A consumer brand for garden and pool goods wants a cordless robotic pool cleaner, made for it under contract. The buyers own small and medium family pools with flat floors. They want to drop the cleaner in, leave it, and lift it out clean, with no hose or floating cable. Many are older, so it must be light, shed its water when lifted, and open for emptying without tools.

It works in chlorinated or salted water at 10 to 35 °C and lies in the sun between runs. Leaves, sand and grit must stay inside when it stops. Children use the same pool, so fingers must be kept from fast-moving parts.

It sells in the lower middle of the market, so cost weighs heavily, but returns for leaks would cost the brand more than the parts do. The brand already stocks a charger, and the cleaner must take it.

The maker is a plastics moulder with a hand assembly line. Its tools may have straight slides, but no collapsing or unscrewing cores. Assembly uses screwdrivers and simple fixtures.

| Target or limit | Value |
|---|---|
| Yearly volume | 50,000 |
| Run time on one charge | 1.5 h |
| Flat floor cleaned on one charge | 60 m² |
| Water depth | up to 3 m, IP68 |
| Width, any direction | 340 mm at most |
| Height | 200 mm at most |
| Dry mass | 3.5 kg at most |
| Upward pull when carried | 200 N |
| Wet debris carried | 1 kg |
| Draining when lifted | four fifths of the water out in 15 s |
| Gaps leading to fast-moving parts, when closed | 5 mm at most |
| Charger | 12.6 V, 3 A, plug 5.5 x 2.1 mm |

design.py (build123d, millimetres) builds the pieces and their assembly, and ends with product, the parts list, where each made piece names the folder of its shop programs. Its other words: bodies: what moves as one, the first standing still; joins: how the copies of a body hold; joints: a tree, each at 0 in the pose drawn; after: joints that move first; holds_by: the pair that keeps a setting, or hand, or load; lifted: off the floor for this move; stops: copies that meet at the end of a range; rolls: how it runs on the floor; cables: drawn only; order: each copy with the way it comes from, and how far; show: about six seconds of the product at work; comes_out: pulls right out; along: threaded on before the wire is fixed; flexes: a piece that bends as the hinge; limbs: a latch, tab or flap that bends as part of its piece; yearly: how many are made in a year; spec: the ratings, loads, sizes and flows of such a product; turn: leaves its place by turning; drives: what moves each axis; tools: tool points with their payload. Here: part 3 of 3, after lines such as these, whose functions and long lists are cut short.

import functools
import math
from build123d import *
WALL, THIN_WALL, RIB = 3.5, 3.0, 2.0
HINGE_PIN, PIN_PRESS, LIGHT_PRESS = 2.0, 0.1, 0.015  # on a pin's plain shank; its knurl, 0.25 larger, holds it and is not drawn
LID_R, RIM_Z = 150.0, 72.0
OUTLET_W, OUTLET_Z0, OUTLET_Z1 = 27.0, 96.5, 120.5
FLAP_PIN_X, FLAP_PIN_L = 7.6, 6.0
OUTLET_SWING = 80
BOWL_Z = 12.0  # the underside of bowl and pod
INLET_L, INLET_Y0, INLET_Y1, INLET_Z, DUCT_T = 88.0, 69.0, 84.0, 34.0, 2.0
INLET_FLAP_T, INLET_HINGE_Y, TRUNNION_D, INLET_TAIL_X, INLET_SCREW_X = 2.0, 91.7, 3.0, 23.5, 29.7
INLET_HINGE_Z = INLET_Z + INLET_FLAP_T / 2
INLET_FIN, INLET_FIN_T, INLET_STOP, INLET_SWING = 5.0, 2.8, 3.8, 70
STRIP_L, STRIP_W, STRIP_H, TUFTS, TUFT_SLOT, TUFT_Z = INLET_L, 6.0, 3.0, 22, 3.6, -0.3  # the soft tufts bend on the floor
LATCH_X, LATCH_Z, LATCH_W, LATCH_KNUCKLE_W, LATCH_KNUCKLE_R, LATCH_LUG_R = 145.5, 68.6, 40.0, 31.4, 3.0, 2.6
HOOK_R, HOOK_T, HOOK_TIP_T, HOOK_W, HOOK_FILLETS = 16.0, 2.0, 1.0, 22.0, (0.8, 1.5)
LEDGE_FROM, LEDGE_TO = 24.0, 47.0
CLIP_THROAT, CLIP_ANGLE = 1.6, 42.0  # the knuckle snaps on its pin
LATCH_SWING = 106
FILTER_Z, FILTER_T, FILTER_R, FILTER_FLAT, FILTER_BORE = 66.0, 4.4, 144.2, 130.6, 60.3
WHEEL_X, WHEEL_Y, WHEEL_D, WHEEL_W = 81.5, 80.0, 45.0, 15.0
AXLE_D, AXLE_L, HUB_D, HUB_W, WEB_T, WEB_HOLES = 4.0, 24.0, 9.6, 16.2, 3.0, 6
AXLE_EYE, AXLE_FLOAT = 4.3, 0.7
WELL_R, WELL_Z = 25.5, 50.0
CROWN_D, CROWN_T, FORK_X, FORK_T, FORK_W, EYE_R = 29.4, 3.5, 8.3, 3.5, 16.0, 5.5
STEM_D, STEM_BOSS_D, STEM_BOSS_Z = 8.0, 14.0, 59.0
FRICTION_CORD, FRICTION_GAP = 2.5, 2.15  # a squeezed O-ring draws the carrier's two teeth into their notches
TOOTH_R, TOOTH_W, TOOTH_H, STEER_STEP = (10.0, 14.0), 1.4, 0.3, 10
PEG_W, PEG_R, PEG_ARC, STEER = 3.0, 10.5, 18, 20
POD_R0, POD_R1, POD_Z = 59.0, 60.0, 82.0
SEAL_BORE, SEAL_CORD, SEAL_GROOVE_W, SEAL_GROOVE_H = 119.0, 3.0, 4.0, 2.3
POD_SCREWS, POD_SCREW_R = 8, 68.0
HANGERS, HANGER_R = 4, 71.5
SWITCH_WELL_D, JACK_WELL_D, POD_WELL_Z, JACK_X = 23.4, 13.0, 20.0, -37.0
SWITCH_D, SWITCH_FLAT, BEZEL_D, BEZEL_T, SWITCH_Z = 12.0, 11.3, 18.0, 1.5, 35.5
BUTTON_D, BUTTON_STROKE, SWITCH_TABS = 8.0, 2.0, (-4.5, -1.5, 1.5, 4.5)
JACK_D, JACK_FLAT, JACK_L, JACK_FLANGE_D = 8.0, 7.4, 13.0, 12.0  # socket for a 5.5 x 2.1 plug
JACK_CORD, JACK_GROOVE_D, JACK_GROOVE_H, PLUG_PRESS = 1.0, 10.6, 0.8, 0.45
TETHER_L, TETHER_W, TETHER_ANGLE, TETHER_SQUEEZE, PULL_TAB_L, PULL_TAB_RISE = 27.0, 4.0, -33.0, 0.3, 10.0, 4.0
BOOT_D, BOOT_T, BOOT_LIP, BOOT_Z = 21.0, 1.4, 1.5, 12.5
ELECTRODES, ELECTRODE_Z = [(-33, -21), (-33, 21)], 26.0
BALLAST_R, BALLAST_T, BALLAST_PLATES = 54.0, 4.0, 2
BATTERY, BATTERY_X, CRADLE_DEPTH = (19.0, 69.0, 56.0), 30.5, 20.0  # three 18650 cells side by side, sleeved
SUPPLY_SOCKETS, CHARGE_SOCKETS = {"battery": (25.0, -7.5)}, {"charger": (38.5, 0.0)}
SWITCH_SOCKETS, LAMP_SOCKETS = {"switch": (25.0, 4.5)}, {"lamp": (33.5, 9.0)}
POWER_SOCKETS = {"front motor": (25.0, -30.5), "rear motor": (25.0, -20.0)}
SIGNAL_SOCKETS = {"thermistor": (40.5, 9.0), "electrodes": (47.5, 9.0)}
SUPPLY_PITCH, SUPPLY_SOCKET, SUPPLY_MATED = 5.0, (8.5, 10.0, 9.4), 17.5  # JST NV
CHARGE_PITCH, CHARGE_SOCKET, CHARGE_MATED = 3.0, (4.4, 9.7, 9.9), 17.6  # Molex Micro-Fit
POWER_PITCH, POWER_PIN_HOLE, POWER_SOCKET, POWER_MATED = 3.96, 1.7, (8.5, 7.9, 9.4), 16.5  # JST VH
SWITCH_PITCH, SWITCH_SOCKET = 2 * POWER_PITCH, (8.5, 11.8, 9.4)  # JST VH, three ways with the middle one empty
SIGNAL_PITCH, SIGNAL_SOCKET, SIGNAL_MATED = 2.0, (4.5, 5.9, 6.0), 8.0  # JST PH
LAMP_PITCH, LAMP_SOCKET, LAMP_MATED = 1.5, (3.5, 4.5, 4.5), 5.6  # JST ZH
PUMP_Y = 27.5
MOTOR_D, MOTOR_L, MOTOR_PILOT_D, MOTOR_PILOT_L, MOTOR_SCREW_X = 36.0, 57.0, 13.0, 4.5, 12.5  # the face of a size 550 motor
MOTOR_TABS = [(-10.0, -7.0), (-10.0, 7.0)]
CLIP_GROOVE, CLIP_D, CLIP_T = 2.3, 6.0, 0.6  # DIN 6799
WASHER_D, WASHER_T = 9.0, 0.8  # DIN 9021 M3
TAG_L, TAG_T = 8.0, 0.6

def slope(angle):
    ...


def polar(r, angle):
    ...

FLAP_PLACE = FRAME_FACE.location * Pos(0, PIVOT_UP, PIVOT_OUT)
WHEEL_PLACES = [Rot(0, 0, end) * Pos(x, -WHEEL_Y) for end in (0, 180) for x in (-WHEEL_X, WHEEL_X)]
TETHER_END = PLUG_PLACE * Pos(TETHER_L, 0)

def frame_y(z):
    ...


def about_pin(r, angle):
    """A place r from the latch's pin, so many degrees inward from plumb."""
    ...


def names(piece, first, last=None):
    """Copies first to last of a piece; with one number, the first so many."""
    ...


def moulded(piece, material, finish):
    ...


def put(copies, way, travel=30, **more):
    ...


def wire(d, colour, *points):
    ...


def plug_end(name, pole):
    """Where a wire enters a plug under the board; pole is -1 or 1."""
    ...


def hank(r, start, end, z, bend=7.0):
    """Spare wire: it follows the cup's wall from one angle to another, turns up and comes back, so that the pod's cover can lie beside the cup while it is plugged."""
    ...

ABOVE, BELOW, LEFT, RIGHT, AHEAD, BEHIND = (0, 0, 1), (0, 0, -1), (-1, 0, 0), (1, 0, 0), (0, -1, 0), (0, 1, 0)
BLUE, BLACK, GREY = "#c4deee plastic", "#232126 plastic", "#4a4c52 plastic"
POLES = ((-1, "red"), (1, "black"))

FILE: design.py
CONNECTORS = {"Supply": (SUPPLY_SOCKETS, SUPPLY_PITCH, SUPPLY_MATED), "Charge lead": (CHARGE_SOCKETS, CHARGE_PITCH, CHARGE_MATED),
              "Switch": (SWITCH_SOCKETS, SWITCH_PITCH, POWER_MATED), "Power": (POWER_SOCKETS, POWER_PITCH, POWER_MATED),
              "Signal": (SIGNAL_SOCKETS, SIGNAL_PITCH, SIGNAL_MATED), "Lamp": (LAMP_SOCKETS, LAMP_PITCH, LAMP_MATED)}
HEADERS, PLUGS = ([copy for kind, (sockets, *_) in CONNECTORS.items() for copy in names(f"{kind} {half}", len(sockets))] for half in ("socket", "plug"))
POWER_WIRE, SIGNAL_WIRE = 1.8, 1.1  # 0.75 and 0.2 mm2; the lamp's 15 mA run in 0.13 mm2, which its contacts take
BATTERY_FACE, BATTERY_LEADS_Y, BATTERY_LEADS_Z = BATTERY_X - BATTERY[0] / 2, SUPPLY_SOCKETS["battery"][1], SWITCH_Z + 8
SWITCH_TABS_Z, MOTOR_TABS_Z = SWITCH_Z + 2.5, POD_Z - MOTOR_L - 3.5
POWER_LANE, LAMP_LANE, ELECTRODE_LANE = 48.7, 52.0, 54.3  # the radii at which the spare wire lies
MOTOR = "brushed DC motor RS-555, 12 V 20 W, 3700 rpm idle, ball bearings, 3.17 shaft with chamfered end, flat and clip groove"
SWITCH = "latching push switch 12 mm with flat, bezel 18, 24 V 6 A, 10 N, with LED lamp"  # stiff enough that the water's pressure can't work it
CORNERS = ["front left", "front right", "rear right", "rear left"]
WHEEL_AT = [place.position for place in WHEEL_PLACES]
FLAP_AT = FLAP_PLACE.position
WAYS = (("front", 1), ("rear", -1))
LATCHES = ((1, "left", LEFT), (2, "right", RIGHT), (3, "front", AHEAD), (4, "rear", BEHIND))
HOOK_AT, HOOK_BEND = about_pin(HOOK_R + HOOK_T / 2, LEDGE_FROM + 2), 6
PLUG_BEND, PLUG_SWING = (TETHER_END * Pos(-WASHER_D / 2 - RIB, 0, BOWL_Z - RIB / 2)).position, 90
FLOAT_ANGLE, LEAN_ANGLE = (round(math.degrees(play / (2 * (FORK_X + FORK_T))), 1) for play in (AXLE_FLOAT + (AXLE_EYE - AXLE_D) / 2, AXLE_EYE - AXLE_D))
EYE_AT = [(place * Pos(-FORK_X - FORK_T / 2, 0, WHEEL_D / 2)).position for place in WHEEL_PLACES]
UNLATCHED = {f"{side} {joint}": angle for _, side, _ in LATCHES for joint, angle in (("hook", HOOK_BEND), ("catch", LATCH_SWING))}
TOP_LIFT, FILTER_LIFT = 120, 50
PUMP_TURNS = 2160
# All that comes off the bowl with the lid
TOP_UNIT = [
    *[f"{piece}-1" for piece in ("Lid", "Turret", "Handle", "Handle liner", "Pod cup", "Pod cover", "Pod seal", "Eye plate", "Battery", "Desiccant",
                                 "Control board", "Switch", "Switch boot", "Switch nut", "Charging socket", "Socket seal", "Socket nut")],
    *[copy for piece, count in {"Flap pin": 4, "Latch pin": 4, "Motor": 2, "Shaft seal": 2, "Scroll": 2, "Ballast plate": BALLAST_PLATES, "Battery pad": 2,
                                "Electrode": 2, "Ring tag": 2, "Electrode nut": 2, "Sealing washer": 6, "Motor screw": 4,
                                "Pod screw": POD_SCREWS, "Scroll screw": 4, "Hanger screw": HANGERS, "Turret screw": 6}.items() for copy in names(piece, count)],
    *HEADERS, *PLUGS, *names("Washer", 5, 7), *names("Screw", 5, 6), *names("Screw", 15, 18)]


def floats(way):
    """The slotted end of each axle lags behind as the robot runs along y."""
    return {f"{corner} axle.tilt": way * math.copysign(FLOAT_ANGLE, at.Y) for corner, at in zip(CORNERS, WHEEL_AT)}


product = {
    "name": "Cordless robotic pool cleaner",
    "yearly": 50000,
    "pieces": {
        **moulded("Lid", "ASA", BLUE), **moulded("Turret", "ASA", BLUE), **moulded("Handle", "ASA", BLUE), **moulded("Handle liner", "ASA", BLUE),
        **moulded("Outlet flap", "ASA", BLUE), **moulded("Latch", "acetal (POM)", "#a9c0cd plastic"), **moulded("Bowl", "ABS", BLACK),
        **moulded("Filter frame", "PP", GREY), **moulded("Inlet flap", "acetal (POM)", BLACK), **moulded("Drain grille", "ABS", GREY), **moulded("Brush holder", "PP", BLACK),
        **moulded("Wheel", "acetal (POM)", BLACK), **moulded("Wheel carrier", "acetal (POM)", BLACK),
        **moulded("Pod cup", "PC-ABS", "white plastic"), **moulded("Pod cover", "PC-ABS", "white plastic"),
        **moulded("Eye plate", "ABS", GREY), **moulded("Scroll", "ABS", GREY), **moulded("Impeller", "PP-GF30", BLACK),
        **moulded("Switch boot", "silicone", "orange rubber"), **moulded("Socket plug", "silicone", "orange rubber"),
        "Filter mesh": {"folder": "filter_mesh", "material": "fabric", "finish": "white fabric"},
        "Drain mesh": {"folder": "drain_mesh", "material": "fabric", "finish": "black fabric"},
        "Drain flap": {"folder": "drain_flap", "material": "silicone", "finish": "black rubber"},
        "Battery pad": {"folder": "battery_pad", "material": "foam", "finish": "black foam"},
        "Ballast plate": {"folder": "ballast_plate", "material": "mild steel S235", "finish": "zinc steel"},
        "Control board": {"folder": "control_board", "material": "FR4", "finish": "green plastic"},
        "Motor": {"bought": MOTOR, "material": "steel", "finish": "zinc steel", "grams": 245,
                  "threads": [{"male": False, "d": 3, "pitch": 0.5, "from": [x, 0, 0], "to": [x, 0, -6]} for x in (-MOTOR_SCREW_X, MOTOR_SCREW_X)]},
        "Motor shaft": {"bought": MOTOR, "material": "stainless steel", "finish": "stainless steel", "grams": 5},
        "Shaft seal": {"bought": "radial shaft seal 3.17 x 10 x 4, FKM, stainless spring", "material": "rubber FKM", "finish": "brown rubber", "grams": 0.5},
        "Pod seal": {"bought": f"ORING {SEAL_BORE:g}x{SEAL_CORD:g}", "material": "rubber EPDM"},
        "Socket seal": {"bought": f"ORING {JACK_D:g}x{JACK_CORD:g}", "material": "rubber EPDM"},
        "Friction ring": {"bought": f"ORING {STEM_D:g}x{FRICTION_CORD:g}", "material": "rubber EPDM"},
        **{piece: {"bought": f"hinge pin {d:g} x {length:g}, {knurl} knurled, A4", "material": "stainless steel 316", "finish": "stainless steel", "grams": d * d * length / 160}
           for piece, d, length, knurl in (("Flap pin", HINGE_PIN, FLAP_PIN_L, "one end"), ("Latch pin", HINGE_PIN, LATCH_W, "one end"), ("Axle", AXLE_D, AXLE_L, "middle"))},
        "Battery": {"bought": "lithium-ion battery pack 3S 18650, 11.1 V 2600 mAh, cells for 4 A charge, with protection board and thermistor", "material": "plastic", "finish": "blue plastic", "grams": 160},
        "Switch button": {"bought": SWITCH, "material": "stainless steel", "finish": "stainless steel", "grams": 2},
        "Switch": {"bought": SWITCH, "material": "stainless steel", "finish": "stainless steel", "grams": 8,
                   "threads": [{"male": True, "d": SWITCH_D, "pitch": 0.75, "from": [0, 0, POD_WELL_Z], "to": [0, 0, POD_WELL_Z + 9]}]},
        "Switch nut": {"bought": "panel nut M12x0.75", "material": "brass", "finish": "nickel", "grams": 1.5,
                       "threads": [{"male": False, "d": SWITCH_D, "pitch": 0.75, "from": [0, 0, 0], "to": [0, 0, 2.5]}]},
        "Charging socket": {"bought": "waterproof DC socket 5.5 x 2.1, IP68, 5 A, M8 x 1 with flat", "material": "brass", "finish": "nickel", "grams": 4,
                            "threads": [{"male": True, "d": JACK_D, "pitch": 1, "from": [0, 0, 0], "to": [0, 0, -8]}]},
        "Socket nut": {"bought": "ISO4035 M8x1"},
        "Supply socket": {"bought": "JST NV header B02P-NV, 10 A", "material": "PA6", "finish": "white plastic", "grams": 0.7},
        "Supply plug": {"bought": "JST NV plug NVR-02 with contacts, 10 A", "material": "PA6", "finish": "white plastic", "grams": 0.9},
        "Charge lead socket": {"bought": "Molex Micro-Fit header 43650-0215, 8.5 A", "material": "PA6", "finish": "black plastic", "grams": 0.6},
        "Charge lead plug": {"bought": "Molex Micro-Fit plug 43645-0200 with contacts, 8.5 A", "material": "PA6", "finish": "black plastic", "grams": 0.6},
        "Switch socket": {"bought": "JST VH header B2P3-VH, 10 A", "material": "PA6", "finish": "white plastic", "grams": 0.7},
        "Switch plug": {"bought": "JST VH plug VHR-3N with two contacts, 10 A", "material": "PA6", "finish": "white plastic", "grams": 1.0},
        "Power socket": {"bought": "JST VH header B2P-VH, 10 A", "material": "PA6", "finish": "white plastic", "grams": 0.6},
        "Power plug": {"bought": "JST VH plug VHR-2N with contacts, 10 A", "material": "PA6", "finish": "white plastic", "grams": 0.8},
        "Signal socket": {"bought": "JST PH header B2B-PH-K, 2 A", "material": "PA6", "finish": "white plastic", "grams": 0.15},
        "Signal plug": {"bought": "JST PH plug PHR-2 with contacts, 2 A", "material": "PA6", "finish": "white plastic", "grams": 0.15},
        "Lamp socket": {"bought": "JST ZH header B2B-ZR, 1 A", "material": "PA6", "finish": "white plastic", "grams": 0.08},
        "Lamp plug": {"bought": "JST ZH plug ZHR-2 with contacts, 1 A", "material": "PA6", "finish": "white plastic", "grams": 0.06},
        "Ring tag": {"bought": "ring terminal M3", "material": "brass", "finish": "tin", "grams": 0.2},
        "Desiccant": {"bought": "silica gel sachet 1 g", "material": "paper", "finish": "white paper", "grams": 1},
        "Bristle strip": {"bought": f"strip brush {STRIP_L:g} x {BOWL_Z - TUFT_Z:g}, back {STRIP_W:g} x {STRIP_H:g}, soft nylon bristles 0.08", "material": "PA6", "finish": "black plastic", "grams": 2.4},
        "Sealing washer": {"bought": "bonded sealing washer M3, stainless and EPDM", "material": "stainless steel 316", "finish": "stainless steel", "grams": 0.2},
        "Washer": {"bought": "wide washer DIN 9021 3.2 x 9 x 0.8, A4", "material": "stainless steel 316", "finish": "stainless steel", "grams": 0.35},
        "Stem washer": {"bought": "wide washer DIN 9021 4.3 x 12 x 1, A4", "material": "stainless steel 316", "finish": "stainless steel", "grams": 0.8},

        # The motor screws come with a thread-locking patch, which their name leaves out
        **{piece: {"bought": size, "material": "stainless steel 316", "finish": "stainless steel"} for piece, size in {
            "Clip": f"DIN6799 {CLIP_GROOVE:g}", "Electrode": "ISO7045 M3x20", "Electrode nut": "ISO10511 M3", "Motor screw": "ISO7045 M3x8", "Screw": "TAPPING 2.9x9.5",
            "Pod screw": "TAPPING 2.9x13", "Scroll screw": "TAPPING 2.9x13", "Stem screw": "TAPPING 3.5x9.5", "Hanger screw": "TAPPING 3.5x13", "Turret screw": "TAPPING 3.5x13"}.items()},
    },
    "bodies": {
        "frame": ["Bowl-1"], "top": TOP_UNIT, "filter": ["Filter frame-1", "Filter mesh-1"],
        **{f"{end} impeller": [f"Motor shaft-{k}", f"Impeller-{k}", f"Clip-{k}"] for k, (end, _) in enumerate(WAYS, 1)},
        **{f"{end} outlet flap": [f"Outlet flap-{k}"] for k, (end, _) in enumerate(WAYS, 1)},
        **{f"{end} inlet flap": [f"Inlet flap-{k}"] for k, (end, _) in enumerate(WAYS, 1)},
        **{f"{side} latch": [f"Latch-{k}"] for k, side, _ in LATCHES}, "plug": ["Socket plug-1"], "button": ["Switch button-1"],
        **{f"{corner} carrier": [f"{piece}-{k}" for piece in ("Wheel carrier", "Stem washer", "Stem screw")] for k, corner in enumerate(CORNERS, 1)},
        **{f"{corner} wheel": [f"Wheel-{k}", f"Axle-{k}"] for k, corner in enumerate(CORNERS, 1)},
    },
    "joins": [
        ["Filter frame-1", "Filter mesh-1", "overmould"], ["Handle liner-1", "Handle-1", "glue"],
        ["Desiccant-1", "Ballast plate-2", "glue"], ["Battery pad-1", "Ballast plate-2", "glue"],  # by adhesive tape
        ["Battery pad-2", "Pod cover-1", "glue"], ["Battery-1", "Battery pad-2", "glue"],
        *[[pin, "Turret-1", "press"] for pin in names("Flap pin", 4)], *[[pin, "Lid-1", "press"] for pin in names("Latch pin", 4)],
        *[[f"Axle-{k}", f"Wheel-{k}", "press"] for k in (1, 2, 3, 4)], *[[seal, "Pod cover-1", "press"] for seal in names("Shaft seal", 2)],
        *[[f"Latch-{k}", f"Latch pin-{k}", "snap"] for k in (1, 2, 3, 4)], *[[f"Clip-{k}", f"Motor shaft-{k}", "snap"] for k in (1, 2)],
        # The plugs have the catches that they are sold with
        *[[*halves, "press"] for halves in zip(PLUGS, HEADERS)],
        *[[header, "Control board-1", "solder"] for header in HEADERS],
    ],
    # The two drain flaps bend outward under the water's weight; they have no joint
    "joints": [
        {"name": "open", "type": "slide", "on": "frame", "moves": "top", "at": [0, 0, RIM_Z], "axis": ABOVE, "range": [0, TOP_LIFT], "comes_out": True,
         "after": UNLATCHED, "holds_by": "hand"},
        {"name": "empty", "type": "slide", "on": "frame", "moves": "filter", "at": [0, 0, FILTER_Z], "axis": ABOVE, "range": [0, FILTER_LIFT], "comes_out": True,
         "after": {**UNLATCHED, "open": TOP_LIFT}, "holds_by": "hand"},
        *[{"name": f"{end} pump", "type": "hinge", "on": "top", "moves": f"{end} impeller", "at": [0, -way * PUMP_Y, POD_Z], "axis": ABOVE} for end, way in WAYS],
        *[{"name": f"{end} outlet", "type": "hinge", "on": "top", "moves": f"{end} outlet flap", "at": [0, way * FLAP_AT.Y, FLAP_AT.Z], "axis": [-way, 0, 0],
           "range": [0, OUTLET_SWING], "holds_by": "load"} for end, way in WAYS],
        *[{"name": f"{end} inlet", "type": "hinge", "on": "frame", "moves": f"{end} inlet flap", "at": [0, -way * INLET_HINGE_Y, INLET_HINGE_Z], "axis": [way, 0, 0],
           "range": [0, INLET_SWING], "holds_by": "load"} for end, way in WAYS],
        *[{"name": f"{side} catch", "type": "hinge", "on": "top", "moves": f"{side} latch", "at": [x * LATCH_X, y * LATCH_X, LATCH_Z], "axis": [y, -x, 0],
           "range": [0, LATCH_SWING], "after": {f"{side} hook": HOOK_BEND}, "holds_by": [f"Latch-{k}", "Bowl-1"]} for k, side, (x, y, _) in LATCHES],
        # The plug comes out of its well and hangs by its tether
        {"name": "unplug", "type": "hinge", "on": "top", "moves": "plug", "at": list(PLUG_BEND), "axis": [*polar(1, TETHER_ANGLE - 90), 0], "range": [0, PLUG_SWING],
         "flexes": "Socket plug-1", "lifted": True, "holds_by": ["Socket plug-1", "Pod cup-1"]},
        {"name": "switch", "type": "slide", "on": "top", "moves": "button", "at": [0, 0, BOOT_Z], "axis": ABOVE, "range": [0, BUTTON_STROKE],
         "lifted": True, "holds_by": ["Switch button-1", "Switch-1"]},
        # A carrier is set in steps of 10 degrees: its teeth ride out of their notches against the O-ring
        *[{"name": f"{corner} steering", "type": "turn-slide", "on": "frame", "moves": f"{corner} carrier", "at": [at.X, at.Y, WELL_Z], "axis": BELOW,
           "range": {"slide": [0, TOOTH_H], "turn": [-STEER, STEER]}, "after": {f"{corner} steering.slide": TOOTH_H}, "lifted": True,
           "holds_by": [f"Friction ring-{k}", f"Stem washer-{k}"]} for k, (corner, at) in enumerate(zip(CORNERS, WHEEL_AT), 1)],
        # An axle turns in its round eye, and swings about it as far as the slot lets it
        *[{"name": f"{corner} axle", "type": "ball", "on": f"{corner} carrier", "moves": f"{corner} wheel", "at": list(at), "axis": RIGHT,
           "range": {"tilt": [-FLOAT_ANGLE, FLOAT_ANGLE], "lean": [-LEAN_ANGLE, LEAN_ANGLE]}, "holds_by": "load"} for corner, at in zip(CORNERS, EYE_AT)],
    ],
    "limbs": [{"name": f"{side} hook", "of": f"Latch-{k}", "box": [[-HOOK_R - HOOK_T, HOOK_AT[1] - HOOK_T, -HOOK_W], [HOOK_AT[0], -LATCH_KNUCKLE_R - 2, HOOK_W]],
               "at": [x * (LATCH_X + HOOK_AT[0]), y * (LATCH_X + HOOK_AT[0]), LATCH_Z + HOOK_AT[1]], "axis": [y, -x, 0], "range": [0, HOOK_BEND]} for k, side, (x, y, _) in LATCHES],
    "stops": [
        *[{"joint": f"{end} outlet", "at": at, "between": [f"Outlet flap-{k}", "Turret-1"]} for k, (end, _) in enumerate(WAYS, 1) for at in (0, OUTLET_SWING)],
        *[{"joint": f"{end} inlet", "at": at, "between": [f"Inlet flap-{k}", "Bowl-1"]} for k, (end, _) in enumerate(WAYS, 1) for at in (0, INLET_SWING)],
        *[{"joint": f"{corner} steering.turn", "at": at, "between": [f"Wheel carrier-{k}", "Bowl-1"]} for k, corner in enumerate(CORNERS, 1) for at in (-STEER, STEER)],
    ],
    # Direct drive: 0.03 N m per ampere; 1.55 A at 2,600 rpm on 11.1 V, 5.8 A stalled. A pump moves about 72 litres a minute, and its jet pushes with 2.2 N
    "drives": [{"joint": f"{end} pump", "by": [f"Motor-{k}", f"Motor shaft-{k}"], "rated": 0.044, "peak": 0.17, "speed": 15600, "brake": False} for k, (end, _) in enumerate(WAYS, 1)],
    "tools": [{"on": "Bowl-1", "at": [0, 0, INLET_Z], "payload_kg": 1}],  # 1.5 litres of wet leaves and sand
    "rolls": {"along": BEHIND, "wheels": [[f"{corner} axle.turn", f"Wheel-{k}"] for k, corner in enumerate(CORNERS, 1)]},
    # Supply: battery, 11.1 V 2.6 Ah, by J1 and the slow 2.5 A fuse F1, which a stalled pump blows. The switch on J2 is the stop button: it cuts the motor rail.
    # Motor rail, 11.1 V, one pump at a time, 1.55 A running and 5.8 A stalled: front motor on J4 by transistor Q1, rear motor on J5 by Q5, both through the shunt R1. No brakes, no encoders.
    # Logic rail, 3.3 V 20 mA from U2, fed from the switch or the charger: controller U1, the gyro and accelerometer U3 that sense a wall, buzzer BZ1,
    # the pulsed water electrodes on J6, the battery's thermistor on J8. The switch's lamp on J7 by Q3.
    # Charging, 12.6 V 3 A: socket on J3, through the two-way switch Q2 and the 5 A fuse F2 to the battery. U1 closes Q2 only between 0 and 45 C, and keeps the pumps off meanwhile.
    "cables": [
        *[wire(POWER_WIRE, colour, ((x, y - PUMP_Y, MOTOR_TABS_Z), LEFT), ((x - 12.5, y / 2 - PUMP_Y - 3, 34), ABOVE), plug_end("front motor", pole)) for (pole, colour), (x, y) in zip(POLES, MOTOR_TABS)],
        *[wire(POWER_WIRE, colour, ((x, y + PUMP_Y, MOTOR_TABS_Z), LEFT), ((x - 11, y + PUMP_Y - 4, 27), (-0.6, -0.7, 0.3)), ((-24.5 - 1.2 * pole, 4, 29), AHEAD), ((-24.5 - 1.2 * pole, 2 * pole - 8, 29), AHEAD),
               plug_end("rear motor", pole)) for (pole, colour), (x, y) in zip(POLES, MOTOR_TABS)],
        *[wire(POWER_WIRE, colour, *[((x, BATTERY_LEADS_Y + pole * SUPPLY_PITCH / 2, BATTERY_LEADS_Z), LEFT) for x in (BATTERY_FACE, -15)], plug_end("battery", pole)) for pole, colour in POLES],
        *[wire(SIGNAL_WIRE, "yellow", *[((x, pole * SIGNAL_PITCH / 2, BATTERY_LEADS_Z + 8), LEFT) for x in (BATTERY_FACE, -27)], plug_end("thermistor", pole)) for pole, _ in POLES],
        *[wire(POWER_WIRE, "red", ((0, y, SWITCH_TABS_Z), LEFT), ((-16, y, SWITCH_TABS_Z - 2), LEFT), *hank(POWER_LANE - 1.1 * pole, 146, 92, 33), ((-35 + pole, 10 + 2 * pole, 46), (0.7, -0.7, 0)),
               plug_end("switch", pole)) for (pole, _), y in zip(POLES, SWITCH_TABS[:2])],
        *[wire(SIGNAL_WIRE, colour, ((0, y, SWITCH_TABS_Z), LEFT), ((-16, y, SWITCH_TABS_Z + 2), LEFT), *hank(LAMP_LANE - 0.7 * pole, 150, 96, 40), plug_end("lamp", pole))
          for (pole, colour), y in zip(POLES, SWITCH_TABS[2:])],
        *[wire(POWER_WIRE, colour, ((x, 0, POD_WELL_Z + JACK_L), ABOVE), ((x - 1.5, -7, POD_WELL_Z + JACK_L + 7), (-0.3, -1, 0)), *hank(POWER_LANE - 1.1 * pole, 218, 278, 33),
               ((x - 4 + 0.4 * pole, 2 * pole - 12, 46.5 - pole), (0.2, 1, 0)), plug_end("charger", pole)) for pole, colour in POLES for x in [JACK_X + 1.2 * pole]],
        *[wire(SIGNAL_WIRE, "white", ((x - TAG_L + 0.5, y, ELECTRODE_Z + TAG_T), (-0.9, 0.3 * pole, 0.3)), *hank(ELECTRODE_LANE, 180 - pole * 44, 180 - pole * 105, 28), plug_end("electrodes", pole))
          for (pole, _), (x, y) in zip(POLES, ELECTRODES)],
    ],
    "order": [
        put("Bowl-1", ABOVE),
        put(names("Inlet flap", 2), ABOVE, 50), put(names("Washer", 4), ABOVE, 50), put(names("Screw", 4), ABOVE, 50),
        *[step for k, way in ((1, AHEAD), (2, BEHIND)) for step in (*[put(f"Drain {piece}-{k}", way, 50) for piece in ("mesh", "flap", "grille")], put(names("Screw", 5 + 2 * k, 6 + 2 * k), way, 50))],
        *[step for k in (1, 2) for step in ({"group": f"brush {k}", "steps": [put(f"Brush holder-{k}", ABOVE), put(f"Bristle strip-{k}", ABOVE)]}, put(f"@brush {k}", BELOW))],
        put(names("Screw", 11, 14), BELOW),
        *[step for k in (1, 2, 3, 4) for step in ({"group": f"castor {k}", "steps": [put(f"Wheel carrier-{k}", ABOVE), put(f"Wheel-{k}", BELOW), put(f"Axle-{k}", RIGHT)]}, put(f"@castor {k}", BELOW, 60))],
        put(names("Friction ring", 4), ABOVE), put(names("Stem washer", 4), ABOVE), put(names("Stem screw", 4), ABOVE),
        {"group": "filter", "steps": [put("Filter mesh-1", ABOVE), put("Filter frame-1", ABOVE)]}, put("@filter", ABOVE),
        {"group": "top", "steps": [
            put("Lid-1", ABOVE),
            {"group": "turret", "steps": [
                put("Turret-1", ABOVE),
                {"group": "handle", "steps": [put("Handle-1", ABOVE), put("Handle liner-1", BELOW, 50)]}, put("@handle", ABOVE), put(names("Turret screw", 5, 6), BELOW, 60),
                put("Outlet flap-1", AHEAD), put("Outlet flap-2", BEHIND), put(["Flap pin-1", "Flap pin-4"], LEFT, 15), put(["Flap pin-2", "Flap pin-3"], RIGHT, 15)]},
            put("@turret", ABOVE, 40), put(names("Turret screw", 4), BELOW, 70),
            {"group": "pod", "steps": [
                put("Pod cup-1", ABOVE),
                {"group": "switch", "steps": [put(["Switch-1", "Switch button-1"], ABOVE), put("Switch boot-1", BELOW, 15)]}, put("@switch", BELOW, 40), put("Switch nut-1", ABOVE, 70),
                put("Socket seal-1", BELOW), put("Charging socket-1", BELOW), put("Socket nut-1", ABOVE, 70), put("Socket plug-1", BELOW), put("Washer-7", BELOW), put("Screw-18", BELOW),
                put(names("Sealing washer", 5, 6), BELOW), put(names("Electrode", 2), BELOW),
                put("Ballast plate-1", ABOVE, 80), put("Ballast plate-2", ABOVE, 80), put(names("Washer", 5, 6), ABOVE, 70), put(names("Screw", 5, 6), ABOVE, 80),
                put(names("Ring tag", 2), ABOVE, 70), put(names("Electrode nut", 2), ABOVE, 70), put(["Battery pad-1", "Desiccant-1", "Pod seal-1"], ABOVE, 70),
                {"group": "cover", "steps": [
                    put("Pod cover-1", ABOVE), put(names("Shaft seal", 2), BELOW),
                    # A thin fitting sleeve covers each shaft's groove and flat as it passes the greased seal, and is pulled off again
                    *[put([f"Motor-{k}", f"Motor shaft-{k}"], BELOW, 60) for k in (1, 2)], put(names("Sealing washer", 4), ABOVE), put(names("Motor screw", 4), ABOVE),
                    {"group": "board", "steps": [put("Control board-1", ABOVE), put(HEADERS, BELOW)]},
                    put("@board", BELOW, 70), put(names("Screw", 15, 17), BELOW, 70), put("Battery pad-2", BELOW), put("Battery-1", BELOW, 70),
                    # The cover lies on its back beside the cup while the plugs go in; the cup's wires are long enough, and are stowed along its wall
                    put(PLUGS, BELOW, 60)]},
                put("@cover", ABOVE, 80), put(names("Pod screw", POD_SCREWS), ABOVE),
                put("Eye plate-1", ABOVE), put(names("Impeller", 2), ABOVE), put(names("Clip", 2), AHEAD, 10), put(names("Scroll", 2), ABOVE, 40), put(names("Scroll screw", 4), ABOVE, 40)]},
            put("@pod", BELOW, 70), put(names("Hanger screw", 4), BELOW, 80), put(names("Latch pin", 2), AHEAD, 60), put(names("Latch pin", 3, 4), LEFT, 60)]},
        put("@top", ABOVE, 80),
        *[put(f"Latch-{k}", [x, y, -slope(CLIP_ANGLE)]) for k, _, (x, y, _) in LATCHES],
    ],
    "show": [
        {"move": {"front pump": PUMP_TURNS / 6, "front outlet": OUTLET_SWING, "front inlet": 60, "rear inlet": 60, **floats(1)}, "seconds": 0.6},
        {"move": {"front pump": PUMP_TURNS, "roll": 300}, "seconds": 2.2, "steady": True},
        {"move": {"front outlet": 0, "rear pump": PUMP_TURNS / 6, "rear outlet": OUTLET_SWING, **floats(-1)}, "seconds": 0.6},
        {"move": {"rear pump": PUMP_TURNS, "roll": 0}, "seconds": 2.2, "steady": True},
        {"move": {"rear outlet": 0, "front inlet": 0, "rear inlet": 0, **floats(0)}, "seconds": 0.5},
    ],
    "spec": {
        "size": [2 * LID_R, 2 * LID_R, None], "volts": 11.1, "watts": 18, "run_hours": 1.5,
        "grams": 3000,
        "ip": 68, "loads": [{"on": "Handle-1", "newtons": 200, "way": ABOVE}],
        # From the inlet under the far end, through the filter and the pump, out of each outlet.
        # The passages are slots and rings; the bore is that of a round pipe of the area they need
        "flows": [{"of": "water", "bar": 0.05, "in": [0, way * (INLET_Y0 + INLET_Y1) / 2, BOWL_Z + 2], "out": [0, -way * (frame_y(OUTLET_Z1) - 1), OUTLET_Z1 - 4],
                   "open": {"front inlet": INLET_SWING, "rear inlet": INLET_SWING, f"{end} outlet": OUTLET_SWING}, "bore": 24} for end, way in WAYS],
    },
}
